We put out and collect cones by hand on live roads, and our crews walk into traffic to do it. We want a remote-controlled traffic cone robot: a low carrier that drives an ordinary cone into a lane, stands there flashing and drives back.

1. Volume: 200 a year.
2. It carries our stock 700 mm PVC cone: base 324 mm square and 29 mm high, body 241 mm across at the foot, 3 kg. Rated payload is 5 kg. The cone must stay put while driving and be changed without tools.
3. With the cone on, it is at most 600 mm long, 600 mm wide and 1,000 mm high.
4. It weighs at most 25 kg with the cone on, and two people can lift it off a truck with the cone in place.
5. It drives at 4 km/h or more and turns on the spot.
6. It climbs a 10° slope loaded, turns there, and stands there without power.
7. Ground clearance is at least 45 mm.
8. It runs on 24 V, for 4.8 hours a charge at a mean draw of 40 W. It is charged without being opened.
9. The operator controls it from 100 m on open road, sees ahead and to both sides, and can speak to drivers. It flashes red and blue towards the traffic that it faces.
10. Anyone beside it can stop it by hand. A lost radio link also stops it. Neither may put out the flashing light.
11. It works in rain and road spray (IP54 for the electrics), in air of 0 to 35 °C.
12. One mechanic with hand tools can reach all the electrics without taking off a wheel.

We make road safety equipment. We have machining, sheet metal, welding, coating and assembly in house, and regular suppliers for mouldings, castings, extrusions, rubber, electronics and standard parts.

The designer's answer:

**1. What the loads are**

I size for 23.5 kg with a 5 kg cone, 1.3 kg above my estimate, so each wheel carries 23.5 × 9.81 / 4 = 58 N. Three cases matter at the wheel, with a tyre radius of 0.08 m:
- Climbing 10° takes 0.8 N m. Gaining 0.5 m/s each second adds 0.23, and rolling resistance brings it to about 1.2.
- Spinning on dry asphalt takes 0.8 × 58 × 137/225 × 0.08 = 2.26 N m. In a steady spin the friction on each tyre points along the line through the robot's middle, so the half wheelbase of 137 over that line's 225 gives the share along the tread.
- Spinning on the slope at a friction of 1 takes 2.8 + 0.8 = 3.6 N m.

Turning sizes the drive, not climbing.

**2. Four driven wheels, no steering**

Two driven wheels and two castors would turn more easily. But with half the weight on driven wheels and a wet friction of 0.4, they can push with 0.20 of the weight. Climbing with that acceleration asks 0.17 + 0.05 = 0.22, so they slip. A car-type steering linkage cannot turn on the spot. So all four wheels are driven and the robot skids round.

There is no suspension. Pneumatic 160 × 55 tyres give the only spring. A 120 tyre would put the axle at 60, and the underside of a 42 mm motor at 39, below the clearance asked for. With 160 the axle is at 80 and the hull's underside at 51.

**3. The width follows from the drives**

Each gearmotor with brake and encoder is 127 long. Two lie tail to tail across the hull, with 4 mm between their ends and 8 mm from each gearbox to its wall's outer face, which makes the hull 274 wide. The wheels stand outside it on a track of 356. The deck covers them at 474, the clamp knobs reach 511, and the handles, standing out 55, bring the width to 474 + 2 × 55 = 584.

Sinking the cone between the wheels would lower it, but the tyres stand 301 apart, less than its base of 324, and the drives fill the space between them.

**4. A folded steel tub with a lid**

A moulded tub would need a large tool for 200 a year, and plastic would not carry away the motor drivers' heat. A tube frame needs separate sealed boxes. A 1.5 mm steel tub does both jobs: its corners are welded, and internal parts stand on welded studs, so the floor has no holes.

The deck closes it on a 3 mm sponge gasket, squeezed to 2 mm by spacers. All twelve deck screws stand outside the tub's walls. Only the two antenna sockets pierce the deck over the dry space, each on an O-ring.

**5. Keeping wheel loads out of the gearbox**

A wheel on the gearbox shaft would sit 49 mm from the gearbox face. Turning pushes sideways with 0.8 × 58 × 178/225 = 37 N at the road, so the gearbox bearings would see 37 × 0.08 + 58 × 0.049 = 5.8 N m, plus every pothole.

Instead a 12 mm stub axle runs in its own double-row bearing, 20.5 mm from the wheel's middle. The moment falls to 4.1 N m. Even on a 9.5 mm round, which is what the key seat leaves, that is 4,100 / 84 = 49 MPa in 42CrMo4; the seat's notch about doubles that, still far under the 500 or so that this steel, quenched and tempered, bears in fatigue. An Oldham coupling passes the torque on, with no side force but its own friction, and has room for 0.4 mm of offset.

Motor, adapter, coupling, housing and axle form a cartridge that slides in through a 43 mm hole and is held by four M5 screws. A 2 mm channel behind each hole stiffens the wall.

**6. Motor, gearing and brake**

- A 24 V, 50 W motor with 32:1 gearing gives 2.7 N m rated at 140 rpm, and 4.7 N m at the driver's 5 A limit.
- With 27:1 it would give 2.3 and 4, too little for both kinds of turn. A spin on dry asphalt takes 2.26 N m, or about 2.4 with rolling resistance. On the slope the downhill wheels carry more: with the centre of mass about 0.15 m up, the slope's pull of 40 N adds 40 × 0.15 / (2 × 0.274) = 11 N to each, which then needs 3.6 + 11 × 137/225 × 0.08 = 4.1 N m, or about 4.3 with rolling resistance.
- Speed is 140/60 × π × 0.16 = 1.17 m/s, or 4.2 km/h.
- The spring-applied brake holds 0.06 × 32 = 1.9 N m per wheel, against 0.8 on the slope.

**7. Holding the cone and lifting the robot**

Straps would need tensioning at each change. Two steel bars, 30 × 2, press on the cone's base instead. Their slotted legs are locked by four M6 knobs in the deck's skirt. Slacken the knobs one turn and the bars rise 10; take the knobs out and the bars come off. Three nuts at each corner, 27 apart, let the bars move for other bases.

Two bow handles on the left and right skirts lift the robot with the cone on. Openings in the deck would reach over the tyres, which leave only 274 − 160 = 114 between them, so a turning wheel could catch fingers; on the right, the speaker would leave only about 18 mm for them. At the handles the skirt stands between hand and tyre, and there are 45 mm for a glove.

Each handle takes 23.5 × 9.81 / 2 = 115 N, 50 mm outside the skirt. A 2 mm plate behind the skirt spreads that over 190 mm of its fold, which at rest sees 115 × 50 / (190 × 1.5² / 6) = 81 MPa. A jerk of twice the weight makes that 161, over the 140 that DC01 surely bears, so the fold must be stiffened, say with a 2 mm deck.

**8. Seeing, warning and stopping**

- A pan and tilt dome camera stands at the front, between two whip antennas.
- The red and blue strobe bar hangs under the deck's front edge and can be aimed on its end screws.
- The loudspeaker's box looks out past the right-hand tyres (right and left are as seen from in front).
- A stop button stands on each rear corner, 8 mm higher than the clamp bar; with only one, somebody on the other side would have to reach across the cone. The two are in series. One contact of each drops motor power and brake coils; the other clears a latch, as a lost link does. Releasing a button starts nothing. The strobe runs from the 12 V converter, which a stop does not cut.

**9. Power, board and heat**

The pack is 24 V, 10 Ah. Using 80 % of it gives 192 Wh / 40 W = 4.8 h. Four drivers at 5 A draw 20 A, under a 25 A fuse.

Each driver loses about 3 W through an 18 × 18 silicone pad into the hull's floor. Over the 9 mm gap at 3 W/mK that costs 3 × 0.009 / (3 × 0.000324) = 28 K.

**10. Cables**

Camera, strobe, stop buttons and speaker plug into sealed sockets on the outside of the hull. Three clips hold the camera's and strobe's leads against the hull and off the front left tyre. Inside, sockets that do different work take different plugs. No cable crosses a wheel joint.

**How the pieces are made**

- Hull, deck, channels, speaker box, bars, brackets and battery cover: laser-cut and folded steel, 1.2 to 2 mm, with inside radii of one thickness. Hull and deck are welded at the corners, then powder-coated. The battery cover is galvanised and stays bare. The handles' plates are cut from 2 mm steel, stay flat and are coated.
- Adapters and bearing housings: turned and milled 6061, anodised. The adapter's spigot, wall seat and bore come from one chucking, as do the housing's bearing and seal seats.
- Coupling hubs, wheel hubs, axles and spacers: turned steel. The bearing's journal is ground.
- Coupling discs: laser-cut phosphor bronze.
- Rim halves: spun from 1.5 mm steel to one shape. Only the drilling differs.
- Gasket and battery pads: die-cut sponge.
- Control board: four-layer FR4.
- Bought: gearmotors, bearings, seals, tyres, cone, knobs, handles, camera, strobe, speaker, radio, battery, connectors and fasteners.

**Assembly**

1. Weld channels and studs into the hull, coat it, press in the nuts, and fit clips and panel parts.
2. Build each drive on the bench, slide it in from outside and screw it down.
3. Plug in the speaker and screw on its box.
4. Fit thermal pads, board, radio, battery and cover.
5. Close the rims on tyre and tube with the tie screws, bolt on the hub, inflate, and fit the wheel with one nut.
6. Dress the deck, with its handles and stop buttons, lay the gasket, connect the antennas and screw the deck down with the camera's bracket.
7. Screw on the antennas, press in the outer leads, plug them in, and clamp the cone.

For service, take off the cone, pull four plugs, free two leads and undo twelve screws. The deck then lifts by 150 with the strobe still aimed; to take it right away, unplug the two antenna leads inside.

**Check against the brief**

1. 200 a year: met; none of our own pieces needs a mould.
2. Cone and 5 kg: met by size and tool-free; holding over rough ground to be tested.
3. Size: met, 516 × 584 × 870 of 600 × 600 × 1,000.
4. Mass: estimated at 20.2 kg with the 3 kg cone, 22.2 with a 5 kg one; to be weighed. Lifting: one handle for each of two people, outside the skirts; to be tested once the fold is stiffened.
5. Speed: met at 24 V, 4.2 km/h. At 21 V and rated torque it is at most 4.2 × 21/24 = 3.7, under the 4 asked for. The flat asks less torque, so it must be timed on a low battery; if under 4, the motor needs a faster winding, and drivers for more current to keep its torque. Turning on the spot: met; on dry asphalt it takes about 2.4 N m with rolling resistance, under the 2.7 rated. At a friction of 1 it takes 3.0, which the controller allows for ten seconds.
6. Slope: climbing and standing met, with 1.2 of 2.7 N m and 0.8 of 1.9. Turning there: not shown; at a friction of 1 the downhill wheels need about 4.3 of 4.7 N m, on an estimated centre of mass, and at 4.6 A a driver loses 3 × (4.6/3)² = 7 W. Both must be worked out, then tested; if either fails, it needs stronger drivers.
7. Clearance: met, 51 against 45.
8. Running time: met by calculation at a 40 W mean, on 80 % of a new pack, with nothing to spare. Aged to 80 %, it gives 4.8 × 0.8 = 3.8 h, a miss, so the pack needs cells of 3.5 Ah for its 2.5; at 0 °C and with an aged pack to be tested. Charging through the rear wall: met.
9. Radio reach and sound: to be tested. View ahead and to the sides: met, by a pan of 150° each way. Red and blue flashing ahead: met. The cone hides the rear, so the operator turns the robot round to drive back.
10. Stopping: provided for in the circuit, with a button on each side, so that nobody has to reach across the cone. Both are at the rear, a long reach from the front corners; to be tested, and a third added in front if it is too long. By the circuit, the strobe stays lit after a stop or a lost link.
11. IP54: to be tested. Driver chips are estimated at 128 °C of their 150, at rated current with 45 °C in the hull; to be tested.
12. Access: met for reaching and unplugging, but changing a gearmotor means taking off its wheel. There is no hatch, so even a fuse means lifting the deck. Whether both will do is still to be asked of the buyer.

Other weak spots: pressure gathers at the edges of the coupling disc's slots, so its wear needs an endurance run. An unclipped front lead would lie on the tyre, so it needs a guard there, which isn't in the model yet. The strobe clears the hull's flange by only 2 mm, and its brackets by 1, as the deck lifts; the right handle's plate clears the speaker box by 1.5.

design.py (build123d, millimetres) builds the pieces and their assembly, and ends with product, the parts list, where each made piece names the folder of its shop programs. Its other words: bodies: what moves as one, the first standing still; joins: how the copies of a body hold; joints: a tree, each at 0 in the pose drawn; after: joints that move first; holds_by: the pair that keeps a setting, or hand, or load; loose: taken away before the rest moves; stops: copies that meet at the end of a range; rolls: how it runs on the floor; cables: drawn only; order: each copy with the way it comes from, and how far; show: about six seconds of the product at work; comes_out: pulls right out; along: threaded on before the wire is fixed; carries: the load of its use; yearly: how many are made in a year; spec: the ratings, loads, sizes and flows of such a product; drives: what moves each axis; tools: tool points with their payload. Part 1 of 3:

FILE: design.py
"""Remote-controlled traffic cone robot: a skid-steered four-wheel carrier for a stock road cone. The front is -y."""
import math
from types import SimpleNamespace

from build123d import *


# ---------------------------------------------------------------- sizes

# Axles
TYRE_D, TYRE_W = 160, 55
TRACK, WHEELBASE = 356, 274
AXLE_Z = TYRE_D / 2
WHEEL_TURN = (278, 48, 150, 320)  # where each valve stands

# Holes for screws and pressed-in fasteners
CLEAR = {3: 3.4, 4: 4.5, 5: 5.5, 6: 6.6}  # ISO 273, medium
CLINCH_HOLE, HOUSING_NUT_HOLE = 5.4, 6.4  # M4 and M5 self-clinching nuts
STUD_FLANGE, STUD_HOLE = 1, 3.7  # M3 weld studs stand within 0.3 of their places
SEAM = 0.5  # gap at a corner, which the weld then fills; the bead is not drawn

# Deck
DECK_W, DECK_L, DECK_Z, DECK_T = 474, 488, 170, 1.5
SKIRT, DECK_CORNER = 32, 50
HANDLE_Y, HANDLE_L, HANDLE_H, HANDLE_D, HANDLE_BEND, HANDLE_TAP = -10, 160, 55, 10, 15, 10  # bow handles on the side skirts, between the knobs
HANDLE_PLATE, HANDLE_PLATE_T = (190, 22), 2  # behind the skirt, where it just passes the speaker box
NUT_Z, NUT_PITCH, RIVET_HOLE = 155, 27, 9
NUT_ROWS = (-157, 130)  # the middle nut of each row of three
LIGHT_STUD_X, LIGHT_STUD_Y = 174, (202, 223)  # the rear end has the same holes, unused, but for the two where the stop buttons stand
SPARE_4, SPARE_3 = (156, 231), [(187, -210), (196, -219), (218, -170), (218, -116), (218, 67)]
EDGE_HOLES = [(231, y) for y in (-170, -65, 67)]  # too near the fold for the laser: drilled
SIDE_SCREW_X, SIDE_SCREW_PITCH = 146, 74  # under the cone's base
END_SCREW_X, END_SCREW_Y = 49.5, 224
ANTENNA_X, ANTENNA_Y, SMA_HOLE = 77, -201, 6.5
STOPS_AT, STOP_HOLE = [(s * LIGHT_STUD_X, LIGHT_STUD_Y[1]) for s in (-1, 1)], 22.3  # a stop button on each rear corner, clear of cone and bar
STOP_RISE, STOP_TRAVEL, STOP_DEEP = 39, 5, 38

# Hull
HULL_W, HULL_L, HULL_Z, HULL_T, HULL_SLOPE = 274, 430, 51, 1.5, 28
HULL_FLANGE = 16  # the strobe bar passes it when the deck is lifted
GASKET_T, GASKET_GAP, LIMITER_D = 3, 2, 8  # sponge, squeezed by a third down to the spacers in its holes
GASKET_HOLE = LIMITER_D - 0.5  # grips the spacer, so that it stays when the deck is off
HULL_TOP = DECK_Z - DECK_T - GASKET_GAP
FLOOR_Z = HULL_Z + HULL_T
VENT_D, CHARGE_D, SWITCH_D = 12, 16, 20
VENT_HOLE, CHARGE_HOLE, SWITCH_HOLE = (d + 0.2 for d in (VENT_D, CHARGE_D, SWITCH_D))
SWITCH_X, CHARGE_X, VENT_X, STOP_JACK_X, PANEL_Z = 20, 60, -60, 100, 112  # in the rear wall, with a stop button's socket towards each end
CAMERA_JACK, LIGHT_JACK, SPEAKER_JACK = (20, 148), (20, 118), (0, 143)  # two in the left wall, one in the speaker box
CHARGE_L, CAP_DEEP, TETHER_T = 11.5, 6, 1
CHANNEL_T, CHANNEL_W, CHANNEL_LEG, CHANNEL_Z = 2, 78, 20, (54.5, 160)
CHANNEL_BORE, CHANNEL_HOLE = 44, 9.5  # clear of the drive and of its nuts

# The camera's and the strobe's leads lie against the hull in clips that open upwards
CAMERA_LEAD, LIGHT_LEAD = 5.5, 4
HOOK_W, HOOK_T, HOOK_ROOT, HOOK_ARM, HOOK_LIP = 10, 1.2, 6, 9, 3
HOOK_X, HOOK_SPAN, HOOK_Z = 80, 110, 135  # one on the front wall, and one on each side of the front left axle
LEAD_X, LEAD_Y = -(HULL_W + CAMERA_LEAD) / 2, -(HULL_L + CAMERA_LEAD) / 2
LIGHT_LEAD_Z = HOOK_Z + HOOK_ROOT + (HOOK_T + LIGHT_LEAD) / 2
CAMERA_LEAD_Z = LIGHT_LEAD_Z + (LIGHT_LEAD + CAMERA_LEAD) / 2

# Sealed round connectors, IEC 61076-2: a socket set into the wall from inside, and an angled plug
M8_JACK = SimpleNamespace(mate=8, thread=10, pitch=0.75, hole=10.2, face=8, tail=7, flange=14, flange_t=2, nut=12, nut_t=2.5,
                          reach=6.5, grip=10, ring_l=11, cup=6.5, body=12.5, turn=19, arm=24)
M12_JACK = SimpleNamespace(mate=12, thread=16, pitch=1.5, hole=16.2, face=10, tail=9, flange=20, flange_t=3, nut=19, nut_t=3,
                           reach=8.5, grip=20, ring_l=14, cup=10, body=19, turn=26, arm=29)
SOLDER_CUP = 3
PANEL_CORD, PANEL_GROOVE = 1, (1.2, 0.75)  # the O-ring under the flange of each part that passes deck or hull, squeezed by a quarter
SMA_SEAL = 7

# Wheel drive, measured outwards from the robot's middle
MOTOR_D, GEARBOX_L, CAN_L, BRAKE_D, BRAKE_L, ENCODER_L = 42, 38, 66, 32, 14, 9
LEAD_SHIFT, LEAD_TOP = 6, 17  # the sockets of the motor's two leads
MOTOR_PCD, PILOT_D, PILOT_H, SHAFT_D, SHAFT_L = 35, 25, 2.5, 8, 20  # the 42 mm gearbox's standard face
SHAFT_KEY, SHAFT_KEY_L, SHAFT_KEY_TOP = 3, 10, 5.2  # DIN 6885
WALL_HOLE, SPIGOT_D, SPIGOT_L = 43, 42.6, 8  # the whole gearmotor passes the wall
FLANGE_D, FLANGE_FLATS, ADAPTER_T, FLANGE_T = 70, 54, 4, 10
FLANGE_SCREWS, JOIN_X = (52, 30), 30  # four M5 into the wall; two M3 hold adapter and housing together
SUNK_HEAD, SINK_D = 6.72, 7  # ISO 10642 M3
REGISTER_D, REGISTER_H, RECESS_DEEP, PILOT_PLAY = 46, 3, 6, 0.04
CORD, GROOVE_D, GROOVE_DEEP = 1.5, 50, 1.15  # O-rings 46 x 1.5, squeezed by 23 % when the flanges seat
COUPLING_D, COUPLING_L, LUG_W, LUG_H, LUG_BORE, SET_SCREW_L = 24, 11, 5, 4, 15, 6  # Oldham coupling
DISC_BORE, DISC_FLOAT, SLOT_W, SLOT_FLOOR, SLOT_CORNER = 9, 0.5, 5.2, 6.5, 0.4  # it takes 0.4 of offset and 1 degree
HEAD_T, COLLAR_L, SHAFT_ROOM = 3, 1, 2.2  # the axle's half of the coupling
BEARING_BORE, BEARING_D, BEARING_W, RING_D = 12, 28, 12, 17.1  # 3001-2RS, two rows
HOUSING_D, SEAT_D, SEAT_START = 34, BEARING_D + 0.01, 10.5  # H7: the outer ring's load stands still
JOURNAL_D, NECK_D, NECK_L = BEARING_BORE + 0.007, 11.6, 1.6  # ground to k6, with a run-out at the collar
CLIP_GROOVE_D, CLIP_GROOVE_W, CLIP_T = 29.4, 1.3, 1.2  # DIN 472
SPACER_D, SPACER_BORE, SPACER_L, SPACER_EDGE, SEAL_W = 16, 12.1, 8, 0.3, 5
HUB_D, HUB_T, HUB_PILOT_D, HUB_L, HUB_PLAY, WHEEL_PCD = 60, 5, 22, 14, 0.03, 48
TIE_ROOM = 8.5  # the hub's holes round the heads of the rim's tie screws
KEY, KEY_L, KEY_SEAT, KEY_START = 4, 10, 2.5, 1  # DIN 6885
THREAD_D, THREAD_PITCH, THREAD_L, UNDERCUT_D, UNDERCUT_L = 8, 1.25, 12, 6.2, 2.5
AXLE_NUT_H, LEAD_IN = 8, 0.5
WALL_X = HULL_W / 2
MOTOR_X = WALL_X - SPIGOT_L
ADAPTER_L = SPIGOT_L + ADAPTER_T + REGISTER_H
HOUSING_X = WALL_X + ADAPTER_T
BEARING_X = HOUSING_X + SEAT_START
AXLE_BACK = COLLAR_L + HEAD_T + LUG_H
COUPLING_X = BEARING_X - AXLE_BACK - DISC_FLOAT - COUPLING_L
STACK_L = BEARING_W + SPACER_L
HUB_X = BEARING_X + STACK_L
CLIP_AT = SEAT_START + BEARING_W
HOUSING_L = SEAT_START + STACK_L - 1
GROUND_L = BEARING_W + 1
JOURNAL_L = STACK_L + HUB_L - 2  # short of the hub's face, so that the nut clamps the whole stack
DRIVE_L = GEARBOX_L + CAN_L + BRAKE_L + ENCODER_L

# Wheel
RIM_T, RIM_BEND, BEAD_D, RIM_W, RIM_D, RIM_BORE = 1.5, 3, 72, 36, 86, 22.5  # for a 6 x 2 inch tyre
VALVE_Z, VALVE_R, VALVE_L, VALVE_LEAN, VALVE_BEND = 9, 27.5, 29, 50, 6.5
VALVE_HOLE, STEM_D, VALVE_THREAD, AIR_WAY = 9, 6, 7.7, 2  # bent Schrader valve, thread 8V1; it is hooked through the rim's hole
VALVE_PLANE = Plane((0, 0, VALVE_Z)).rotated((90 + VALVE_LEAN, 0, 0))  # x towards the tube, y along the valve's leg
TREAD_BLOCKS, SLOT_SLANT, VENT_HAIRS, WALL_HAIRS = 30, 12, 60, 15
AIR_R, AIR_H, AIR_W, BEAD_GAP = 57, 34, 44, 26  # the room inside the tyre
TUBE_INSET = (0.1, 1.3)  # the tube's two faces, from that room's wall

# Speaker box
BOX_X, BOX_W, BOX_Z, BOX_TOP, BOX_T = 232, 94, 58, 163, 1.2
BOX_FLANGE, BOX_SCREW_Y, BOX_SCREW_Z, DRAIN_D = 17, 54, (68, 130), 5  # a driver passes the tyres and the skirt
GRILLE_Z, GRILLE_PITCH, GRILLE_HOLE, GRILLE_R = 111, 8.5, 3, 39
SPEAKER_W, SPEAKER_PITCH, SPEAKER_DEEP, SPEAKER_T, SPEAKER_SPACER = 78, 63, 34, 0.8, 5
SPEAKER_X = BOX_X - BOX_T - STUD_FLANGE - SPEAKER_SPACER - SPEAKER_T

# Cone and its clamps
CONE_H, CONE_Y, CONE_TIP_D, CONE_FOOT_D, CONE_WALL = 700, 9, 59, 244, 3
BASE_W, BASE_H, BASE_CORNER, CONE_FEET, FOOT_D = 324, 29, 24, 4, 22
BAND_H, BAND_STEP, FIELD_DEEP = 18, 1, 1.5  # upright band round the body's foot
COLLAR_H, COLLAR_DROP, FILM_T = 106, (80, 269), 0.4
BAR_W, BAR_T, BAR_LEG, BAR_LIFT, SLOT_TOP = 30, 2, 63, 10, 9
BAR_Y = [y + NUT_PITCH for y in NUT_ROWS]
BAR_Z = DECK_Z + BASE_H + BAR_T
RIVET_HEAD = 0.6
BAR_X = DECK_W / 2 + RIVET_HEAD + BAR_T
KNOB_D, KNOB_H, KNOB_HUB_H, KNOB_LOBES, KNOB_STUD = 38, 16, 5, 7, 16

# Camera and antennas
BRACKET_W, BRACKET_L, BRACKET_H, BRACKET_LIP, BRACKET_T, ACCESS_D = 122, 44, 17, 18, 1.5, 8
CAMERA_Y, CAMERA_D, CAMERA_BASE_H, CAMERA_H, DOME_T = -221, 69, 20, 67, 1.5
DOME_D, DOME_FLATS, DOME_CROWN, DOME_SHOULDER, DOME_FLANGE, DOME_SCREWS = 67, 62, 60, 20, 4, 6
SPOT_X, SPOT_Z, SPOT_D, SPOT_FRONT = 21, 8, 13, 26  # the two lamps in the camera's base
CAMERA_SCREWS = (30, 24)
CAMERA_Z = DECK_Z + BRACKET_H
EYE_H, EYE_D, EYE_UP = 42, 36, 20
ANTENNA_D, ANTENNA_L, SMA_D, SMA_NUT_T = 13, 165, 6.35, 2

# Strobe bar
LIGHT_Y, LIGHT_Z, LIGHT_L, LIGHT_H, LIGHT_CAP = -241, 115, 308, 36, 11
LIGHT_FRONT, LENS_FRONT, LENS_BACK, LENS_H, LAMPS = -22, -31, -12, 26, 6
LENS_LUG = (10, 2, 6.5)  # at both ends and the middle of each long edge
LIGHT_BACK = 8
LENS_L = LIGHT_L / 2 - LIGHT_CAP
ARM_T, ARM_FOOT, ARM_SLOT_Z, ARM_SLOT_L = 2, 29, 101, 22
ARM_OUTLINE = [(-256, 95), (-219, 95), (-219, 152), (-213, 158), (-194, 158), (-194, 164.5), (-240, 164.5), (-240, 134), (-256, 134)]

# Battery, radio, control board
FLOOR_STUD_L, FLOOR_SPACER = 16, 8  # welded on, so that the floor has no holes
MOUNT_Z = FLOOR_Z + STUD_FLANGE + FLOOR_SPACER
BATTERY, BATTERY_Y = (150, 76, 70), 56
PAD, PAD_X, PAD_T, PAD_GAP = (25, 68), 58, 6, 4  # squeezed by a third, each presses with 60 N, four times the pack's weight
COVER_T, COVER_FOOT, COVER_TAB, COVER_TAB_W, COVER_STUDS = 1.5, 18, 32, 80, (180, 50)
BATTERY_Z = FLOOR_Z + PAD_GAP
COVER_H = BATTERY_Z + BATTERY[2] + COVER_T - MOUNT_Z
RADIO, RADIO_AT, RADIO_STUDS, RADIO_EAR = (56, 64, 22), (-98, -51), (40, 78), 2
BOARD, BOARD_AT, BOARD_T, BOARD_CORNER = (170, 90), (35, -51), 1.6, 3
BOARD_HOLES = [(x, y) for x in (-80, 0, 80) for y in (-40, 40)]
SOCKETS = {  # middles of the sockets on the board; no two that do different work take the same plug
    "battery": (64, 38), "charge": (44, 39), "switch": (29, 38), "stop 1": (-14, 38), "stop 2": (14, 38), "speaker": (-32, 39), "radio": (-51, 39), "light": (-67, 39),
    **{f"motor {k}": (x, -28) for k, x in zip((4, 3, 1, 2), range(-68, 60, 32))},
    **{f"encoder {k}": (x, -39) for k, x in zip((4, 3, 1, 2), range(-52, 60, 32))}}
BRIDGE_Y = -15  # each motor's bridge lies behind its socket
THERMAL_PAD, THERMAL_PAD_T = 18, 10  # under each bridge, squeezed by a tenth between board and floor

# Patterns that two pieces share
BOTH = (1, -1)
SIDE_SCREWS = [(s * SIDE_SCREW_X, (k - 1.5) * SIDE_SCREW_PITCH) for s in BOTH for k in range(4)]
REAR_SCREWS = [(s * END_SCREW_X, END_SCREW_Y) for s in BOTH]
FRONT_SCREWS = [(s * END_SCREW_X, -END_SCREW_Y) for s in BOTH]
DECK_SCREWS = SIDE_SCREWS + REAR_SCREWS + FRONT_SCREWS
SKIRT_NUTS = [y + k * NUT_PITCH for y in NUT_ROWS for k in (-1, 0, 1)]
HANDLE_SCREWS = [HANDLE_Y + s * HANDLE_L / 2 for s in BOTH]
LIGHT_STUDS = [(s * LIGHT_STUD_X, -y) for s in BOTH for y in LIGHT_STUD_Y]
BOX_SCREWS = [(s * BOX_SCREW_Y, z) for s in BOTH for z in BOX_SCREW_Z]
SIDE_HOOKS = [((s * HOOK_SPAN - WHEELBASE) / 2, HOOK_Z) for s in BOTH]
JOIN_SCREWS = [(s * JOIN_X, 0) for s in BOTH]

UP = (Align.CENTER, Align.CENTER, Align.MIN)
DOWN = (Align.CENTER, Align.CENTER, Align.MAX)


def corners(size, middle=(0, 0)):
    """The four corners of a rectangle."""
    return [(middle[0] + i * size[0] / 2, middle[1] + k * size[1] / 2) for i in BOTH for k in BOTH]


def circle_of_four(pcd, start):
    return [(pcd / 2 * math.cos(math.radians(start + 90 * k)), pcd / 2 * math.sin(math.radians(start + 90 * k))) for k in range(4)]


def folded(points, t):
    """Section of a folded sheet whose middle follows the points; every inside radius is one thickness."""
    points = [Vector(p) for p in points]
    ways = [(b - a).normalized() for a, b in zip(points, points[1:])]
    with BuildSketch() as section:
        with BuildLine():
            faces = []
            for side in BOTH:
                aside = [way.cross(Vector(0, 0, side * t / 2)) for way in ways]
                first = here = points[0] + aside[0]
                for k, corner in enumerate(points[1:-1]):
                    lead = 1.5 * t * math.tan(math.radians(ways[k].get_angle(ways[k + 1]) / 2))
                    start, end = corner - ways[k] * lead + aside[k], corner + ways[k + 1] * lead + aside[k + 1]
                    Line(here, start)
                    TangentArc(start, end, tangent=ways[k])
                    here = end
                faces.append((first, Line(here, points[-1] + aside[-1]) @ 1))
            for ends in zip(*faces):
                Line(*ends)
        make_face()
    return section.sketch


def turned(*points):
    """Half section of a round piece, as (radius, height)."""
    with BuildSketch(Plane.XZ) as section:
        with BuildLine():
            Polyline(*points, close=True)
        make_face()
    return section.sketch


# ---------------------------------------------------------------- sheet metal

def make_deck():
    """Eight skirts fold down from one blank; their corners are welded and dressed. The origin is on the top face."""
    t, bend = DECK_T, 2 * DECK_T
    with BuildSketch() as plan:
        Rectangle(DECK_W, DECK_L)
        chamfer(plan.vertices(), DECK_CORNER)
    mitre = math.tan(math.radians(22.5))
    with BuildPart() as deck:
        with BuildSketch():
            add(plan.sketch)
            offset(amount=-bend, kind=Kind.INTERSECTION)
        extrude(amount=-t)
        for edge in plan.edges():
            out = (edge % 0.5).cross(Vector(0, 0, 1))
            out *= math.copysign(1, out.dot(edge @ 0.5))
            across = Plane(edge @ 0.5, x_dir=out, z_dir=out.cross(Vector(0, 0, 1)))
            extrude(across * folded([(-2 * bend, -t / 2), (-t / 2, -t / 2), (-t / 2, -2 * bend)], t), edge.length / 2 - bend * mitre - t / 2, both=True)
            with Locations(across.location * Pos(-t / 2, -(SKIRT + bend) / 2)):
                Box(t, SKIRT - bend, edge.length - 2 * t * mitre - SEAM)
        light_holes = [p for y in LIGHT_STUD_Y for p in corners((2 * LIGHT_STUD_X, 2 * y)) if p not in STOPS_AT]
        with BuildSketch():
            for d, places in ((CLEAR[4], DECK_SCREWS), (4, light_holes + corners([2 * v for v in SPARE_4])), (3, SPARE_3 + EDGE_HOLES),
                              (SMA_HOLE, [(s * ANTENNA_X, ANTENNA_Y) for s in BOTH]), (STOP_HOLE, STOPS_AT)):
                with Locations(*places):
                    Circle(d / 2)
        extrude(amount=-t, mode=Mode.SUBTRACT)
        with BuildSketch(Plane.YZ):  # rivet nuts
            with Locations(*[(y, NUT_Z - DECK_Z) for y in SKIRT_NUTS]):
                Circle(RIVET_HOLE / 2)
            with Locations(*[(y, NUT_Z - DECK_Z) for y in HANDLE_SCREWS]):
                Circle(CLEAR[5] / 2)
        extrude(amount=DECK_W, both=True, mode=Mode.SUBTRACT)
    return deck.part


def drive_holes(bore, hole):
    """The way for a wheel drive, and the four holes round it."""
    with BuildSketch() as holes:
        Circle(bore / 2)
        with Locations(*corners(FLANGE_SCREWS)):
            Circle(hole / 2)
    return holes.sketch


def make_hull():
    """A tub from one blank, welded up its four corners. The origin is under the middle of its floor."""
    t, bend, high = HULL_T, 2 * HULL_T, HULL_TOP - HULL_Z
    x, y, mitre = HULL_W / 2, HULL_L / 2, math.tan(math.radians(22.5))
    knee = y - HULL_SLOPE  # where the floor turns up
    flat, holes_of_drive = knee - bend * mitre, drive_holes(WALL_HOLE, HOUSING_NUT_HOLE)
    with BuildPart() as hull:
        # sloped end, end wall and its flange
        end = folded([(flat - t, t / 2), (knee - t / 2 * mitre, t / 2), (y - t / 2, HULL_SLOPE + t / 2 * mitre), (y - t / 2, high - t / 2), (y + HULL_FLANGE, high - t / 2)], t)
        extrude(Plane.YZ * end, x - t - SEAM, both=True)
        with Locations((0, flat, 0)):
            Box(HULL_W, 2 * t, t, align=(Align.CENTER, Align.MAX, Align.MIN), mode=Mode.SUBTRACT)
        with Locations((0, y + t, high)):
            Box(HULL_W + 2 * (t - SEAM), HULL_FLANGE - t, t, align=(Align.CENTER, Align.MIN, Align.MAX))
        mirror(about=Plane.XZ)
        # floor, side wall and its flange
        extrude(Plane.XZ * folded([(0, t / 2), (x - t / 2, t / 2), (x - t / 2, 2 * bend)], t), flat - t, both=True)
        Box(HULL_W - 2 * bend, 2 * flat, t, align=UP)
        with BuildSketch(Plane.YZ.offset(x)):
            with BuildLine():
                Polyline((-knee - bend, bend), (knee + bend, bend), (y, HULL_SLOPE), (y, high - bend), (-y, high - bend), (-y, HULL_SLOPE), close=True)
            make_face()
        extrude(amount=-t)
        extrude(Plane.XZ * folded([(x - t / 2, high - 2 * bend), (x - t / 2, high - t / 2), (x + HULL_FLANGE, high - t / 2)], t), y, both=True)
        with Locations((x + t, 0, high)):
            Box(HULL_FLANGE - t, HULL_L + 2 * HULL_FLANGE, t, align=(Align.MIN, Align.CENTER, Align.MAX))
        mirror(about=Plane.YZ)
        with BuildSketch(Plane.YZ):
            with Locations(*[(s * WHEELBASE / 2, AXLE_Z - HULL_Z) for s in BOTH]):
                add(holes_of_drive)
        extrude(amount=x, both=True, mode=Mode.SUBTRACT)
        rear = ((SWITCH_HOLE, SWITCH_X), (CHARGE_HOLE, CHARGE_X), (VENT_HOLE, VENT_X), (M8_JACK.hole, -STOP_JACK_X), (M8_JACK.hole, STOP_JACK_X))
        for wall, holes in ((Plane.YZ.offset(x), [(CLINCH_HOLE, BOX_SCREWS), (M8_JACK.hole, [SPEAKER_JACK])]),
                            (Plane.YZ.offset(t - x), [(M12_JACK.hole, [CAMERA_JACK]), (M8_JACK.hole, [LIGHT_JACK]), (CLINCH_HOLE, SIDE_HOOKS)]),
                            (Plane.XZ.offset(y), [(CLINCH_HOLE, [(HOOK_X, HOOK_Z)])]),
                            (Plane.XZ.offset(t - y), [(d, [(u, PANEL_Z)]) for d, u in rear])):
            with BuildSketch(wall):
                for d, places in holes:
                    with Locations(*[(u, z - HULL_Z) for u, z in places]):
                        Circle(d / 2)
            extrude(amount=-t, mode=Mode.SUBTRACT)
        with Locations(*[(u, v, high) for u, v in DECK_SCREWS]):
            Cylinder(CLINCH_HOLE / 2, t, align=DOWN, mode=Mode.SUBTRACT)
    return hull.part


def make_deck_gasket():
    with BuildPart() as gasket:
        with BuildSketch():
            RectangleRounded(HULL_W + 2 * HULL_FLANGE, HULL_L + 2 * HULL_FLANGE, 3)
            RectangleRounded(HULL_W, HULL_L, 3, mode=Mode.SUBTRACT)
            with Locations(*DECK_SCREWS):
                Circle(GASKET_HOLE / 2, mode=Mode.SUBTRACT)
        extrude(amount=GASKET_T)
    return gasket.part


def make_motor_channel():
    """Stands behind a wheel drive, spot-welded to the wall, and leads the wheel's moment into floor and deck. The origin is on the axle, at the wall."""
    t, (low, high) = CHANNEL_T, CHANNEL_Z
    x = CHANNEL_W / 2 - t / 2
    with BuildPart() as channel:
        extrude(Plane.XZ.offset(AXLE_Z - low) * folded([(-x, -CHANNEL_LEG), (-x, -t / 2), (x, -t / 2), (x, -CHANNEL_LEG)], t), high - low, dir=(0, 1, 0))
        extrude(drive_holes(CHANNEL_BORE, CHANNEL_HOLE), -t, mode=Mode.SUBTRACT)
    return channel.part


def make_coupling_disc():
    """Slides one way on the hub's lugs and the other way on the axle's, so that no side load reaches the gearbox."""
    with BuildPart() as disc:
        with BuildSketch():
            Circle(COUPLING_D / 2)
            Circle(DISC_BORE / 2, mode=Mode.SUBTRACT)
            with PolarLocations(SLOT_FLOOR, 4):
                RectangleRounded(COUPLING_D / 2, SLOT_W, SLOT_CORNER, align=(Align.MIN, Align.CENTER), mode=Mode.SUBTRACT)
        extrude(amount=LUG_H)
    return disc.part


def make_speaker_box():
    """Open at the top, under the deck, and towards the hull. The origin is at the foot of the grille face."""
    t, bend, deep, high, y = BOX_T, 2 * BOX_T, BOX_X - WALL_X, BOX_TOP - BOX_Z, BOX_W / 2
    with BuildPart() as box:
        plan = folded([(t / 2 - deep, y + BOX_FLANGE), (t / 2 - deep, y - t / 2), (-t / 2, y - t / 2), (-t / 2, 0)], t)
        extrude(Plane.XY.offset(bend + t) * plan, high - bend - t, dir=(0, 0, 1))
        with Locations((-bend, y, 0)):  # the walls reach down past the floor's edges
            Box(deep - 2 * bend, t, 2 * bend, align=(Align.MAX, Align.MAX, Align.MIN))
        mirror(about=Plane.XZ)
        extrude(Plane.XZ * folded([(-t / 2, 2 * bend), (-t / 2, t / 2), (-2 * bend, t / 2)], t), y - bend, both=True)
        with Locations((-bend, 0, 0)):
            Box(deep - bend - SEAM, BOX_W - 2 * (t + SEAM), t, align=(Align.MAX, Align.CENTER, Align.MIN))
        with BuildSketch(Plane.YZ):
            grid = [p.position for p in GridLocations(GRILLE_PITCH, GRILLE_PITCH, 10, 10).local_locations]
            with Locations(*[(p.X, p.Y + GRILLE_Z - BOX_Z) for p in grid if p.length < GRILLE_R]):
                Circle(GRILLE_HOLE / 2)
            with Locations(*[(u, z - BOX_Z) for u, z in BOX_SCREWS]):
                Circle(CLEAR[4] / 2)
        extrude(amount=-deep, mode=Mode.SUBTRACT)
        with Locations(*corners((deep / 2, BOX_W / 2), (-deep / 2, 0))):
            Cylinder(DRAIN_D / 2, t, align=UP, mode=Mode.SUBTRACT)
    return box.part


def make_clamp_bar():
    """The origin is on its top face."""
    t, x = BAR_T, BAR_X - BAR_T / 2
    low = NUT_Z - BAR_Z - BAR_LIFT - 3  # the slot's end meets the M6 stud when the bar is lifted
    with BuildPart() as bar:
        extrude(Plane.XZ * folded([(-x, -BAR_LEG), (-x, -t / 2), (x, -t / 2), (x, -BAR_LEG)], t), BAR_W / 2, both=True)
        fillet(bar.edges().filter_by(Axis.X).group_by(Axis.Z)[0], 4)
        with BuildSketch(Plane.YZ):
            with Locations((0, (low - SLOT_TOP) / 2)):
                SlotOverall(-low - SLOT_TOP, CLEAR[6], rotation=90)
        extrude(amount=BAR_X, both=True, mode=Mode.SUBTRACT)
    return bar.part


def make_handle_plate():
    """Spreads a handle's pull along the inside of the deck's skirt."""
    with BuildPart() as plate:
        with BuildSketch():
            RectangleRounded(*HANDLE_PLATE, 3)
            with Locations(*[(s * HANDLE_L / 2, 0) for s in BOTH]):
                Circle(CLEAR[5] / 2, mode=Mode.SUBTRACT)
        extrude(amount=HANDLE_PLATE_T)
    return plate.part


def make_camera_bracket():
    """A bridge with its feet turned in; the key reaches their screws through the top."""
    t = BRACKET_T
    x, lip, top = BRACKET_W / 2 - t / 2, BRACKET_W / 2 - BRACKET_LIP, BRACKET_H - t / 2
    with BuildPart() as bracket:
        extrude(Plane.XZ * folded([(-lip, t / 2), (-x, t / 2), (-x, top), (x, top), (x, t / 2), (lip, t / 2)], t), BRACKET_L / 2, both=True)
        with Locations(*[(u, v - CAMERA_Y, 0) for u, v in FRONT_SCREWS]):
            Cylinder(CLEAR[4] / 2, t, align=UP, mode=Mode.SUBTRACT)
        with Locations(*[(u, v - CAMERA_Y, BRACKET_H) for u, v in FRONT_SCREWS]):
            Cylinder(ACCESS_D / 2, t, align=DOWN, mode=Mode.SUBTRACT)
        with Locations(*[(u, v, BRACKET_H) for u, v in corners(CAMERA_SCREWS)]):
            Cylinder(CLEAR[3] / 2, t, align=DOWN, mode=Mode.SUBTRACT)
    return bracket.part


def light_bracket(side):
    """Hangs one end of the strobe bar from the deck. The origin is the pivot, on the face that the bar bears on."""
    t, top = ARM_T, DECK_Z - DECK_T - LIGHT_Z
    outline = [(y - LIGHT_Y, z - LIGHT_Z) for y, z in ARM_OUTLINE]
    (back, _), (front, _) = outline[5:7]
    with BuildPart() as bracket:
        with BuildSketch(Plane.YZ) as plate:
            Polygon(*outline, align=None)
            fillet([v for v in plate.vertices() if v.Y < top - 3 * t - 5], 2)
            Circle(CLEAR[5] / 2, mode=Mode.SUBTRACT)
            with Locations((2, ARM_SLOT_Z - LIGHT_Z)):
                SlotOverall(ARM_SLOT_L, CLEAR[4], mode=Mode.SUBTRACT)
        extrude(amount=t)
        extrude(Plane.XZ.offset(-front) * folded([(t / 2, top - 3 * t), (t / 2, top - t / 2), (ARM_FOOT, top - t / 2)], t), back - front, dir=(0, 1, 0))
        with Locations(*[(LIGHT_STUD_X - LIGHT_L / 2, -y - LIGHT_Y, top) for y in LIGHT_STUD_Y]):
            Cylinder(CLEAR[4] / 2, t, align=DOWN, mode=Mode.SUBTRACT)
        if side < 0:
            mirror(about=Plane.YZ, mode=Mode.REPLACE)
    return bracket.part


def make_right_light_bracket():
    return light_bracket(1)


def make_left_light_bracket():
    return light_bracket(-1)


def make_battery_cover():
    """A hat that presses the pack onto two pads; four more, on its legs and tabs, take up the pack's tolerance."""
    t = COVER_T
    x, y, top = BATTERY[0] / 2 + PAD_GAP + t / 2, BATTERY[1] / 2 + PAD_GAP + t / 2, COVER_H - t / 2
    with BuildPart() as cover:
        extrude(Plane.XZ * folded([(-x - COVER_FOOT, t / 2), (-x, t / 2), (-x, top), (x, top), (x, t / 2), (x + COVER_FOOT, t / 2)], t), y - 4 * t, both=True)
        extrude(Plane.YZ * folded([(-y, top - COVER_TAB), (-y, top), (y, top), (y, top - COVER_TAB)], t), COVER_TAB_W / 2, both=True)
        with Locations(*corners(COVER_STUDS)):
            Cylinder(STUD_HOLE / 2, t, align=UP, mode=Mode.SUBTRACT)
        with Locations((0, 0, COVER_H)):
            with GridLocations(BATTERY[0] / 3, 0, 3, 1):
                Cylinder(15, t, align=DOWN, mode=Mode.SUBTRACT)
    return cover.part


def make_battery_pad():
    with BuildPart() as pad:
        with BuildSketch():
            RectangleRounded(*PAD, 3)
        extrude(amount=PAD_T)
    return pad.part


def make_control_board():
    with BuildPart() as board:
        with BuildSketch():
            RectangleRounded(*BOARD, BOARD_CORNER)
            with Locations(*BOARD_HOLES):
                Circle(STUD_HOLE / 2, mode=Mode.SUBTRACT)
        extrude(amount=BOARD_T)
    return board.part


# ---------------------------------------------------------------- turned and spun pieces; z points out of the robot

def make_motor_adapter():
    """Carries the gearmotor and seats on the outside of the wall, metal on metal beside its O-ring. The origin is on the gearbox's face."""
    r, spigot, register, bore, c = FLANGE_D / 2, SPIGOT_D / 2, (REGISTER_D - PILOT_PLAY) / 2, PILOT_D / 2, LEAD_IN
    seat, top, end = SPIGOT_L, SPIGOT_L + ADAPTER_T, ADAPTER_L
    with BuildPart() as adapter:
        revolve(turned((bore + c, 0), (spigot - c, 0), (spigot, c), (spigot, seat), (r - c, seat), (r, seat + c), (r, top - c), (r - c, top),
                       (register, top), (register, end - c), (register - c, end), (bore + c, end), (bore, end - c), (bore, c)), Axis.Z)
        Box(2 * FLANGE_D, FLANGE_FLATS, end, align=UP, mode=Mode.INTERSECT)
        with BuildSketch(Plane.XY.offset(seat)):  # groove of the wall's O-ring
            Circle(GROOVE_D / 2)
            Circle(REGISTER_D / 2, mode=Mode.SUBTRACT)
        extrude(amount=GROOVE_DEEP, mode=Mode.SUBTRACT)
        with PolarLocations(MOTOR_PCD / 2, 4, 45):
            Hole(CLEAR[4] / 2)
        with Locations(*corners(FLANGE_SCREWS)):
            Hole(CLEAR[5] / 2)
        with Locations(*[Location((*p, seat), (180, 0, 0)) for p in JOIN_SCREWS]):
            CounterSinkHole(CLEAR[3] / 2, SINK_D / 2, counter_sink_angle=90)
    return adapter.part


def make_bearing_housing():
    """Centres on the adapter's register; the bearing lies between a shoulder and a circlip. The origin is on the face that meets the adapter."""
    r, body, recess, seat, bore, c = FLANGE_D / 2, HOUSING_D / 2, REGISTER_D / 2, SEAT_D / 2, PILOT_D / 2, LEAD_IN
    with BuildPart() as housing:
        revolve(turned((GROOVE_D / 2, 0), (r - c, 0), (r, c), (r, FLANGE_T - c), (r - c, FLANGE_T), (body, FLANGE_T), (body, HOUSING_L - c), (body - c, HOUSING_L),
                       (seat + c, HOUSING_L), (seat, HOUSING_L - c), (seat, SEAT_START), (bore, SEAT_START), (bore, RECESS_DEEP + c), (bore + c, RECESS_DEEP),
                       (recess, RECESS_DEEP), (recess, GROOVE_DEEP), (GROOVE_D / 2, GROOVE_DEEP)), Axis.Z)
        Box(2 * FLANGE_D, FLANGE_FLATS, HOUSING_L, align=UP, mode=Mode.INTERSECT)
        with Locations((0, 0, CLIP_AT)):
            Cylinder(CLIP_GROOVE_D / 2, CLIP_GROOVE_W, align=UP, mode=Mode.SUBTRACT)
        with Locations(*corners(FLANGE_SCREWS)):
            Hole(CLEAR[5] / 2)
        with Locations(*JOIN_SCREWS):
            Hole(3 / 2)  # M3
    return housing.part


def beside_lugs(z, turn):
    """What is milled off a coupling's half, to leave its two lugs."""
    with BuildSketch(Plane.XY.offset(z)) as waste:
        Rectangle(2 * COUPLING_D, 2 * COUPLING_D)
        Rectangle(2 * COUPLING_D, LUG_W, rotation=turn, mode=Mode.SUBTRACT)
    return waste.sketch


def make_coupling_hub():
    """The gearbox's half of the coupling: keyed, with a set screw across from the key."""
    r, bore, recess, end, c = COUPLING_D / 2, SHAFT_D / 2, LUG_BORE / 2, COUPLING_L + LUG_H, LEAD_IN
    with BuildPart() as hub:
        revolve(turned((bore + c, 0), (r - c, 0), (r, c), (r, end - c), (r - c, end), (recess, end), (recess, COUPLING_L), (bore, COUPLING_L), (bore, c)), Axis.Z)
        extrude(beside_lugs(COUPLING_L, 90), LUG_H, mode=Mode.SUBTRACT)
        Box(SHAFT_KEY_TOP + 0.2, SHAFT_KEY, COUPLING_L, align=(Align.MIN, Align.CENTER, Align.MIN), mode=Mode.SUBTRACT)
        with Locations(Plane.YZ.location * Pos(0, COUPLING_L / 2)):
            Cylinder(4 / 2, r, align=DOWN, mode=Mode.SUBTRACT)  # M4
    return hub.part


def make_stub_axle():
    """Its head is the other half of the coupling. The origin is on the collar's face that the bearing stands on."""
    head, collar, journal, seat, thread, c = COUPLING_D / 2, SPACER_D / 2, JOURNAL_D / 2, (BEARING_BORE - HUB_PLAY) / 2, THREAD_D / 2, LEAD_IN
    face, end = LUG_H - AXLE_BACK, JOURNAL_L + THREAD_L
    with BuildPart() as axle:
        revolve(turned((0, face + SHAFT_ROOM), (DISC_BORE / 2, face + SHAFT_ROOM), (DISC_BORE / 2, face), (LUG_BORE / 2, face), (LUG_BORE / 2, -AXLE_BACK),
                       (head - c, -AXLE_BACK), (head, c - AXLE_BACK), (head, -COLLAR_L), (collar, -COLLAR_L), (collar, 0),
                       (NECK_D / 2, 0), (NECK_D / 2, NECK_L), (journal, NECK_L), (journal, GROUND_L), (seat, GROUND_L),
                       (seat, JOURNAL_L - c), (seat - c, JOURNAL_L), (UNDERCUT_D / 2, JOURNAL_L), (UNDERCUT_D / 2, JOURNAL_L + UNDERCUT_L),
                       (thread, JOURNAL_L + UNDERCUT_L), (thread, end - 1), (thread - 1, end), (0, end)), Axis.Z)
        extrude(beside_lugs(-AXLE_BACK, 0), LUG_H, mode=Mode.SUBTRACT)
        with BuildSketch(Plane.YZ.offset(BEARING_BORE / 2 - KEY_SEAT)):  # seat of the hub's key
            with Locations((0, STACK_L + KEY_START + KEY_L / 2)):
                SlotOverall(KEY_L, KEY, rotation=90)
        extrude(amount=KEY, mode=Mode.SUBTRACT)
    return axle.part


def make_spacer():
    """Stands between bearing and hub, under the seal's lip."""
    with BuildPart() as spacer:
        Cylinder(SPACER_D / 2, SPACER_L, align=UP)
        Hole(SPACER_BORE / 2)
        chamfer(spacer.edges().filter_by(GeomType.CIRCLE), SPACER_EDGE)
    return spacer.part


def make_hub():
    r, pilot, bore, c = HUB_D / 2, HUB_PILOT_D / 2, BEARING_BORE / 2, LEAD_IN
    with BuildPart() as hub:
        revolve(turned((bore + c, 0), (r - c, 0), (r, c), (r, HUB_T - c), (r - c, HUB_T), (pilot, HUB_T), (pilot, HUB_L - c), (pilot - c, HUB_L),
                       (bore + c, HUB_L), (bore, HUB_L - c), (bore, c)), Axis.Z)
        Box(bore + KEY - KEY_SEAT + 0.3, KEY, HUB_L, align=(Align.MIN, Align.CENTER, Align.MIN), mode=Mode.SUBTRACT)
        with PolarLocations(WHEEL_PCD / 2, 4, 45):
            Hole(5 / 2)  # M5
        with PolarLocations(WHEEL_PCD / 2, 4):
            Hole(TIE_ROOM / 2)
    return hub.part


def rim_half(valve):
    """A spun dish; the origin is on the face that meets the other half. Four tie screws from behind hold the halves together without the hub."""
    t = RIM_T
    with BuildPart() as rim:
        with BuildSketch(Plane.XZ) as section:
            Polygon((RIM_BORE / 2, 0), (BEAD_D / 2, 0), (BEAD_D / 2, RIM_W / 2), (RIM_D / 2, RIM_W / 2), (RIM_D / 2, RIM_W / 2 + t),
                    (BEAD_D / 2 - t, RIM_W / 2 + t), (BEAD_D / 2 - t, t), (RIM_BORE / 2, t), align=None)
            for corner, r in (((BEAD_D / 2, 0), RIM_BEND + t), ((BEAD_D / 2 - t, t), RIM_BEND), ((BEAD_D / 2, RIM_W / 2), RIM_BEND), ((BEAD_D / 2 - t, RIM_W / 2 + t), RIM_BEND + t)):
                fillet(section.vertices().sort_by_distance(corner)[0], r)
        revolve(axis=Axis.Z)
        with PolarLocations(WHEEL_PCD / 2, 4, 45):
            Hole(CLEAR[5] / 2)
        with PolarLocations(WHEEL_PCD / 2, 4):
            Hole((CLINCH_HOLE if valve else CLEAR[4]) / 2)
        if valve:
            with Locations(Plane.YZ.location * Pos(0, VALVE_Z)):
                Cylinder(VALVE_HOLE / 2, RIM_D, align=UP, mode=Mode.SUBTRACT)
    return rim.part


def make_inner_rim():
    return rim_half(False)


def make_outer_rim():
    return rim_half(True)


# ---------------------------------------------------------------- bought: wheel and drive

def tread_slot():
    """One slot between two shoulder blocks, slanted, running out over the shoulder."""
    r, shoulder = TYRE_D / 2, 24
    with BuildPart() as slot:
        with BuildSketch(Plane((0, 0, shoulder), x_dir=(1, 0, 0), z_dir=(0, -1, 0)).rotated((SLOT_SLANT, 0, 0))):
            Polygon((r - 3.5, -16), (r + 2, -16), (r + 2, 6), (r - 12.5, 6), (r - 12.5, 2), (r - 4.5, -9), align=None)
        extrude(amount=1.3, both=True)
    return slot.part


def make_tyre():
    r, bead, side, slot = TYRE_D / 2, BEAD_D / 2, RIM_W / 2, tread_slot()
    with BuildPart() as tyre:
        with BuildSketch(Plane.XZ):
            with BuildLine():
                crown = CenterArc((r - 60, 0), 60, 0, 15)
                shoulder = TangentArc(crown @ 1, (r - 16, TYRE_W / 2 - 0.2), tangent=crown % 1)
                wall = TangentArc(shoulder @ 1, (RIM_D / 2 + 0.5, side), tangent=shoulder % 1)
                FilletPolyline(wall @ 1, (bead, side), (bead, 0), radius=RIM_BEND)
                mirror(about=Plane.XZ)
            make_face()
            with Locations(*[(p.X, s * p.Y) for p in (wall @ 0.45, wall @ 0.75) for s in BOTH]):  # ring ribs on the sidewalls
                Circle(0.8)
            with Locations((AIR_R, 0)):
                SlotOverall(AIR_W, AIR_H, rotation=90, mode=Mode.SUBTRACT)
            Rectangle(2 * AIR_R, BEAD_GAP, mode=Mode.SUBTRACT)
            with Locations((r, 5.5), (r, -5.5)):  # grooves beside the centre rib
                Rectangle(5, 2.5, mode=Mode.SUBTRACT)
        revolve(axis=Axis.Z)
        with PolarLocations(0, TREAD_BLOCKS):
            with Locations(Rot(0, 0, 0), Rot(0, 0, 180 / TREAD_BLOCKS) * Rot(180, 0, 0)):
                add(slot, mode=Mode.SUBTRACT)
        for at, count, lean, long in ((r - 10, VENT_HAIRS, 35, 11), (r - 20, WALL_HAIRS, 0, 8)):  # hairs left by the mould's vents
            with PolarLocations(at, count, 3):
                with Locations(Location((0, 0, 23), (0, lean, 0)), Location((0, 0, -23), (0, 180 - lean, 0))):
                    Box(1.1, 1.1, long, align=UP)
    return tyre.part


def make_inner_tube():
    with BuildPart() as tube:
        with BuildSketch(Plane.XZ):
            for inset, mode in zip(TUBE_INSET, (Mode.ADD, Mode.SUBTRACT)):
                with Locations((AIR_R, 0)):
                    SlotOverall(AIR_W - 2 * inset, AIR_H - 2 * inset, rotation=90, mode=mode)
                with Locations((BEAD_D / 2 + inset, 0)):
                    Rectangle(AIR_H / 2, BEAD_GAP - 2 * inset, align=(Align.MIN, Align.CENTER), mode=mode)
        revolve(axis=Axis.Z)
        with Locations(Plane.YZ.location * Pos(0, VALVE_Z, BEAD_D / 2 - 1)):
            Cylinder(STEM_D / 2 + 0.02, 3, align=UP, mode=Mode.SUBTRACT)
    return tube.part


def make_valve():
    """Vulcanised into the tube. Its core and its cap are not drawn."""
    foot = BEAD_D / 2 + TUBE_INSET[1]
    with BuildPart() as valve:
        with BuildLine(VALVE_PLANE) as way:
            FilletPolyline((foot, 0), (VALVE_R, 0), (VALVE_R, VALVE_L - 9), radius=VALVE_BEND)
        with BuildSketch(Plane(way.line @ 0, z_dir=way.line % 0)):
            Circle(STEM_D / 2)
            Circle(AIR_WAY / 2, mode=Mode.SUBTRACT)
        sweep()
        with Locations(Plane(way.line @ 1, z_dir=way.line % 1).location):
            Cylinder(VALVE_THREAD / 2, 9, align=UP)
            with Locations((0, 0, 9)):
                Cylinder(2.5, 3, align=DOWN, mode=Mode.SUBTRACT)
    return valve.part


def make_gearbox():
    with BuildPart() as gearbox:
        Cylinder(MOTOR_D / 2, GEARBOX_L, align=DOWN)
        chamfer(gearbox.edges().filter_by(GeomType.CIRCLE), 0.4)
        Cylinder((PILOT_D - PILOT_PLAY) / 2, PILOT_H, align=UP)
        with PolarLocations(MOTOR_PCD / 2, 4, 45):
            Cylinder(2, 8, align=DOWN, mode=Mode.SUBTRACT)
        Cylinder(SHAFT_D / 2 + 0.03, 16, mode=Mode.SUBTRACT)
    return gearbox.part


def make_motor():
    with BuildPart() as motor:
        with Locations((0, 0, -GEARBOX_L)):
            Cylinder(MOTOR_D / 2 - 0.1, CAN_L, align=DOWN)
        fillet(motor.edges().group_by(Axis.Z)[0], 1.2)
    return motor.part


def make_brake():
    """Springs clamp the motor's shaft whenever the coil has no current."""
    with BuildPart() as brake:
        with Locations((0, 0, -GEARBOX_L - CAN_L)):
            Cylinder(BRAKE_D / 2, BRAKE_L, align=DOWN)
    return brake.part


def make_encoder():
    """Hall encoder under its cap, with the sockets of the two leads; none stands beyond the gearbox's round."""
    with BuildPart() as encoder:
        with Locations((0, 0, -DRIVE_L)):
            Cylinder(BRAKE_D / 2, ENCODER_L, align=UP)
            Box(4 * LEAD_SHIFT, LEAD_TOP, ENCODER_L, align=(Align.CENTER, Align.MIN, Align.MIN))
    return encoder.part


def make_motor_shaft():
    with BuildPart() as shaft:
        with Locations((0, 0, SHAFT_L)):
            Cylinder(SHAFT_D / 2 - 0.01, SHAFT_L + 8, align=DOWN)
        chamfer(shaft.edges().group_by(Axis.Z)[-1], 0.4)
        with BuildSketch(Plane.YZ):
            with Locations((0, PILOT_H + 1 + SHAFT_KEY_L / 2)):
                SlotOverall(SHAFT_KEY_L, SHAFT_KEY, rotation=90)
        extrude(amount=SHAFT_KEY_TOP)
    return shaft.part


def ring(outside, bore, high):
    with BuildPart() as part:
        Cylinder(outside / 2, high, align=UP)
        Hole(bore / 2)
    return part.part


def make_bearing_outer():
    return ring(BEARING_D, RING_D + 0.6, BEARING_W)


def make_bearing_inner():
    return ring(RING_D, BEARING_BORE, BEARING_W)


def make_circlip():
    r = CLIP_GROOVE_D / 2
    with BuildPart() as clip:
        with BuildSketch():
            Circle(r)
            with Locations((0, -0.6)):
                Circle(r - 2.3, mode=Mode.SUBTRACT)
            with Locations((4.7, -11), (-4.7, -11)):
                Circle(2.1)
                Circle(1, mode=Mode.SUBTRACT)
            Rectangle(5.4, 2 * r, align=(Align.CENTER, Align.MAX), mode=Mode.SUBTRACT)
        extrude(amount=CLIP_T)
    return clip.part


def make_shaft_seal():
    a, b, w = SPACER_D / 2, BEARING_D / 2 + 0.1, SEAL_W
    with BuildPart() as seal:
        revolve(turned((b, 0.4), (b, w), (a + 1.1, w), (a + 1, w - 1.4), (a, 1.4), (a + 1.1, 0.3), (a + 1.9, 0.3), (a + 1.6, w - 1.4), (b - 1.6, w - 1.4), (b - 1.6, 0), (b - 0.4, 0)), Axis.Z)
    return seal.part


def o_ring(bore, cord):
    with BuildPart() as part:
        Torus((bore + cord) / 2, cord / 2)
    return part.part


def seal_groove(bore):
    """The groove of a panel part's O-ring, on the face that bears on the sheet."""
    with BuildSketch() as groove:
        Circle(bore / 2 + PANEL_GROOVE[0])
        Circle(bore / 2, mode=Mode.SUBTRACT)
    return groove.sketch


def make_key():
    with BuildPart() as key:
        with BuildSketch(Plane.YZ):
            SlotOverall(KEY_L, KEY, rotation=90)
        extrude(amount=KEY)
    return key.part


# ---------------------------------------------------------------- bought: cone, knobs, camera, antennas, strobe

def cone_radius(z):
    """The cone's outside at a height over its feet."""
    return (CONE_TIP_D + (CONE_FOOT_D - CONE_TIP_D) * (CONE_H - z) / (CONE_H - BASE_H)) / 2

def make_cone():
    field, step = BASE_H - FIELD_DEEP, BASE_H + BAND_H
    band, bore = cone_radius(step) + BAND_STEP, cone_radius(step) - CONE_WALL
    with BuildPart() as cone:
        with BuildSketch(Plane.XY.offset(CONE_FEET)):
            RectangleRounded(BASE_W, BASE_W, BASE_CORNER)
        extrude(amount=BASE_H - CONE_FEET, taper=2)
        fillet(cone.edges().group_by(Axis.Z)[-1], 6)
        fillet(cone.edges().group_by(Axis.Z)[0], 3)
        with BuildSketch(Plane.XY.offset(BASE_H)):  # shallow field inside the base's border
            RectangleRounded(BASE_W - 36, BASE_W - 36, BASE_CORNER / 2)
        extrude(amount=-FIELD_DEEP, taper=45, mode=Mode.SUBTRACT)
        with BuildSketch(Plane.XZ) as body:
            Polygon((0, CONE_FEET), (band + 15, CONE_FEET), (band + 15, field), (band, field), (band, step - BAND_STEP), (cone_radius(step), step),
                    (CONE_TIP_D / 2, CONE_H), (0, CONE_H), align=None)
            fillet(body.vertices().sort_by_distance((band, field))[0], 5)
            fillet(body.vertices().sort_by_distance((CONE_TIP_D / 2, CONE_H))[0], 6)
        revolve(axis=Axis.Z)
        inset = BASE_W - FOOT_D - 12
        with Locations(*corners((inset, inset)), *circle_of_four(inset + 4, 0)):
            Cylinder(FOOT_D / 2, CONE_FEET + 1, align=UP)
        top = CONE_H - CONE_WALL
        revolve(turned((0, 0), (bore, 0), (bore, step), (cone_radius(top) - CONE_WALL, top), (15, top), (15, CONE_H), (0, CONE_H)), Axis.Z, mode=Mode.SUBTRACT)
    return cone.part


def reflective_collar(drop):
    high, low = CONE_H - drop, CONE_H - drop - COLLAR_H
    with BuildPart() as collar:
        revolve(turned((cone_radius(low), low), (cone_radius(low) + FILM_T, low), (cone_radius(high) + FILM_T, high), (cone_radius(high), high)), Axis.Z)
    return collar.part


def make_upper_collar():
    return reflective_collar(COLLAR_DROP[0])


def make_lower_collar():
    return reflective_collar(COLLAR_DROP[1])


def make_knob():
    with BuildPart() as knob:
        with BuildSketch(Plane.XY.offset(KNOB_HUB_H)) as star:
            Circle(KNOB_D / 2)
            with PolarLocations(KNOB_D / 2 + 5, KNOB_LOBES):
                Circle(8, mode=Mode.SUBTRACT)
            fillet(star.vertices(), 2)
        extrude(amount=KNOB_H - KNOB_HUB_H)
        fillet(knob.edges().group_by(Axis.Z)[-1], 1.5)
        Cylinder(8, KNOB_HUB_H, align=UP)
        with Locations((0, 0, KNOB_H)):
            Cylinder(11, 0.6, align=DOWN, mode=Mode.SUBTRACT)
        Cylinder(4.5, 10, align=UP, mode=Mode.SUBTRACT)
    return knob.part


def make_knob_stud():
    with BuildPart() as stud:
        Cylinder(4.5, 10, align=UP)
        Cylinder(3, KNOB_STUD, align=DOWN)
        chamfer(stud.edges().group_by(Axis.Z)[0], 0.6)
    return stud.part


def make_handle():
    """A bow of round steel with a thread in each foot. The origin is midway between its feet."""
    x, top = HANDLE_L / 2, HANDLE_H - HANDLE_D / 2
    with BuildPart() as handle:
        with BuildLine(Plane.XZ) as way:
            FilletPolyline((-x, 0), (-x, top), (x, top), (x, 0), radius=HANDLE_BEND)
        with BuildSketch(Plane(way.line @ 0, z_dir=way.line % 0)):
            Circle(HANDLE_D / 2)
        sweep()
        with Locations((-x, 0, 0), (x, 0, 0)):
            Cylinder(5 / 2, HANDLE_TAP, align=UP, mode=Mode.SUBTRACT)  # M5
    return handle.part


def make_rivet_nut():
    """M6 with a small head; the bulge that setting raises behind the skirt is not drawn."""
    r = RIVET_HOLE / 2 - 0.05
    with BuildPart() as nut:
        revolve(turned((3.6, RIVET_HEAD), (4.95, RIVET_HEAD), (4.95, 0), (r, 0), (r, -13.9), (3, -13.9), (3, -7.4), (3.6, -7.4)), Axis.Z)
    return nut.part


def dome_flange(z):
    """The outline that the camera's base and dome share, with a lug for each screw."""
    with BuildSketch(Plane.XY.offset(z)) as flange:
        Circle(CAMERA_D / 2 + 1)
        with PolarLocations(CAMERA_D / 2 + 0.5, DOME_SCREWS):
            Circle(2.5)
    return flange.sketch


def make_camera_base():
    """The screws that hold the dome are drawn in one with it."""
    r, top, front = CAMERA_D / 2, CAMERA_BASE_H, SPOT_FRONT - 1.5
    with BuildPart() as base:
        revolve(turned((0, 0), (r - 3, 0), (r - 1, 2), (r - 1, SPOT_Z), (r - 1.6, SPOT_Z), (r - 1.6, SPOT_Z + 0.6), (r - 0.5, SPOT_Z + 0.6),  # seam of the case's halves
                       (r + 0.5, top - 2), (0, top - 2)), Axis.Z)
        with Locations((0, -front, 0)):  # flat front
            Box(CAMERA_D, r, top - 2, align=(Align.CENTER, Align.MAX, Align.MIN), mode=Mode.SUBTRACT)
        with Locations(Plane.XZ.location * Pos(0, 4 - 2 * SPOT_X, front - 5)):  # arch under it
            Cylinder(2 * SPOT_X, r, align=UP, mode=Mode.SUBTRACT)
        with Locations(*[Plane.XZ.location * Pos(s * SPOT_X, SPOT_Z, SPOT_FRONT) for s in BOTH]):
            Cylinder(SPOT_D / 2, SPOT_D, align=DOWN)
            Cone(3, SPOT_D / 2 - 1.5, 2.5, align=DOWN, mode=Mode.SUBTRACT)
        extrude(dome_flange(top), -2)
        with PolarLocations(r + 0.5, DOME_SCREWS):
            with Locations((0, 0, top)):
                Cylinder(0.8, DOME_FLANGE, align=UP)
            with Locations((0, 0, top + DOME_FLANGE)):
                Cylinder(1.4, 1, align=UP)
        with Locations((0, 0, top)):  # seat of the turntable
            Cylinder(10.05, 6, align=DOWN, mode=Mode.SUBTRACT)
        with Locations(*corners(CAMERA_SCREWS)):
            Cylinder(1.5, 7, align=UP, mode=Mode.SUBTRACT)
    return base.part


def dome_form(inset):
    """A low crown on full shoulders, with a flat cheek on each side."""
    r = DOME_D / 2 - inset
    with BuildPart() as form:
        with BuildSketch(Plane.XZ) as section:
            with Locations((0, CAMERA_BASE_H)):
                Rectangle(r, CAMERA_H, align=(Align.MIN, Align.MIN))
            with Locations((0, CAMERA_H - DOME_CROWN)):
                Circle(DOME_CROWN - inset, mode=Mode.INTERSECT)
            fillet(section.vertices().sort_by_distance((r, CAMERA_H))[0], DOME_SHOULDER - inset)
        revolve(axis=Axis.Z)
        Box(DOME_FLATS - 2 * inset, CAMERA_D, 2 * CAMERA_H, align=UP, mode=Mode.INTERSECT)
    return form.part


def make_camera_dome():
    outside, inside = dome_form(0), dome_form(DOME_T)
    with BuildPart() as dome:
        extrude(dome_flange(CAMERA_BASE_H), DOME_FLANGE)
        add(outside)
        add(inside, mode=Mode.SUBTRACT)
        with PolarLocations(CAMERA_D / 2 + 0.5, DOME_SCREWS):
            Cylinder(0.9, CAMERA_BASE_H + DOME_FLANGE, align=UP, mode=Mode.SUBTRACT)
    return dome.part


def make_camera_fork():
    with BuildPart() as fork:
        with Locations((0, 0, CAMERA_BASE_H + 0.5)):
            Cylinder(28, 3, align=UP)
            Cylinder(10, 6.5, align=DOWN)
        with BuildSketch(Plane.YZ):
            with Locations((0, EYE_H)):
                Circle(13)
                Rectangle(26, EYE_H - CAMERA_BASE_H - 2, align=(Align.CENTER, Align.MAX))
        extrude(amount=24, both=True)
        with Locations((0, 0, CAMERA_BASE_H + 0.5)):
            Cylinder(26, 9, align=UP)
        with Locations((0, 0, CAMERA_H - CAMERA_D / 2)):
            Sphere(CAMERA_D / 2 - DOME_T - 2, mode=Mode.INTERSECT)
        with Locations(Location((0, 0, EYE_H), (0, 90, 0))):
            Cylinder(EYE_D / 2 + 1, 31, mode=Mode.SUBTRACT)
            Cylinder(4.05, 40, mode=Mode.SUBTRACT)
    return fork.part


def make_camera_eye():
    """Looks along -y; the origin is on its trunnions."""
    with BuildPart() as eye:
        Cylinder(EYE_D / 2, 30, rotation=(0, 90, 0))
        fillet(eye.edges().filter_by(GeomType.CIRCLE), 6)
        Cylinder(4, 39.8, rotation=(0, 90, 0))
        Cylinder(8, EYE_D / 2 + 2, rotation=(90, 0, 0), align=UP)
        with Locations((0, -EYE_D / 2, 0)):
            Cylinder(5.5, 3, rotation=(90, 0, 0), align=UP, mode=Mode.SUBTRACT)
    return eye.part


def make_camera_lens():
    with BuildPart() as lens:
        with Locations((0, -EYE_D / 2, 0)):
            Cylinder(5.5, 1.5, rotation=(90, 0, 0), align=UP)
        fillet(lens.edges().group_by(Axis.Y)[0], 1.2)
    return lens.part


def make_antenna():
    r = ANTENNA_D / 2
    with BuildPart() as antenna:
        with BuildSketch(Plane.XZ):
            with BuildLine():
                whip = Polyline((0, ANTENNA_L), (0, 8), (SMA_D / 2, 8), (SMA_D / 2, 0), (r - 0.5, 0), (r, 0.5), (r, 20), (r - 0.6, 20.5), (r, 21), (r, 36), (r - 1, ANTENNA_L - r + 1))
                RadiusArc(whip @ 1, whip @ 0, 1 - r)
            make_face()
        revolve(axis=Axis.Z)
        with Locations(Location((0, 0, 28), (0, 90, 0))):  # the knuckle's pin
            with Locations((0, 0, r), (0, 0, -r)):
                Cylinder(2, 2, mode=Mode.SUBTRACT)
    return antenna.part
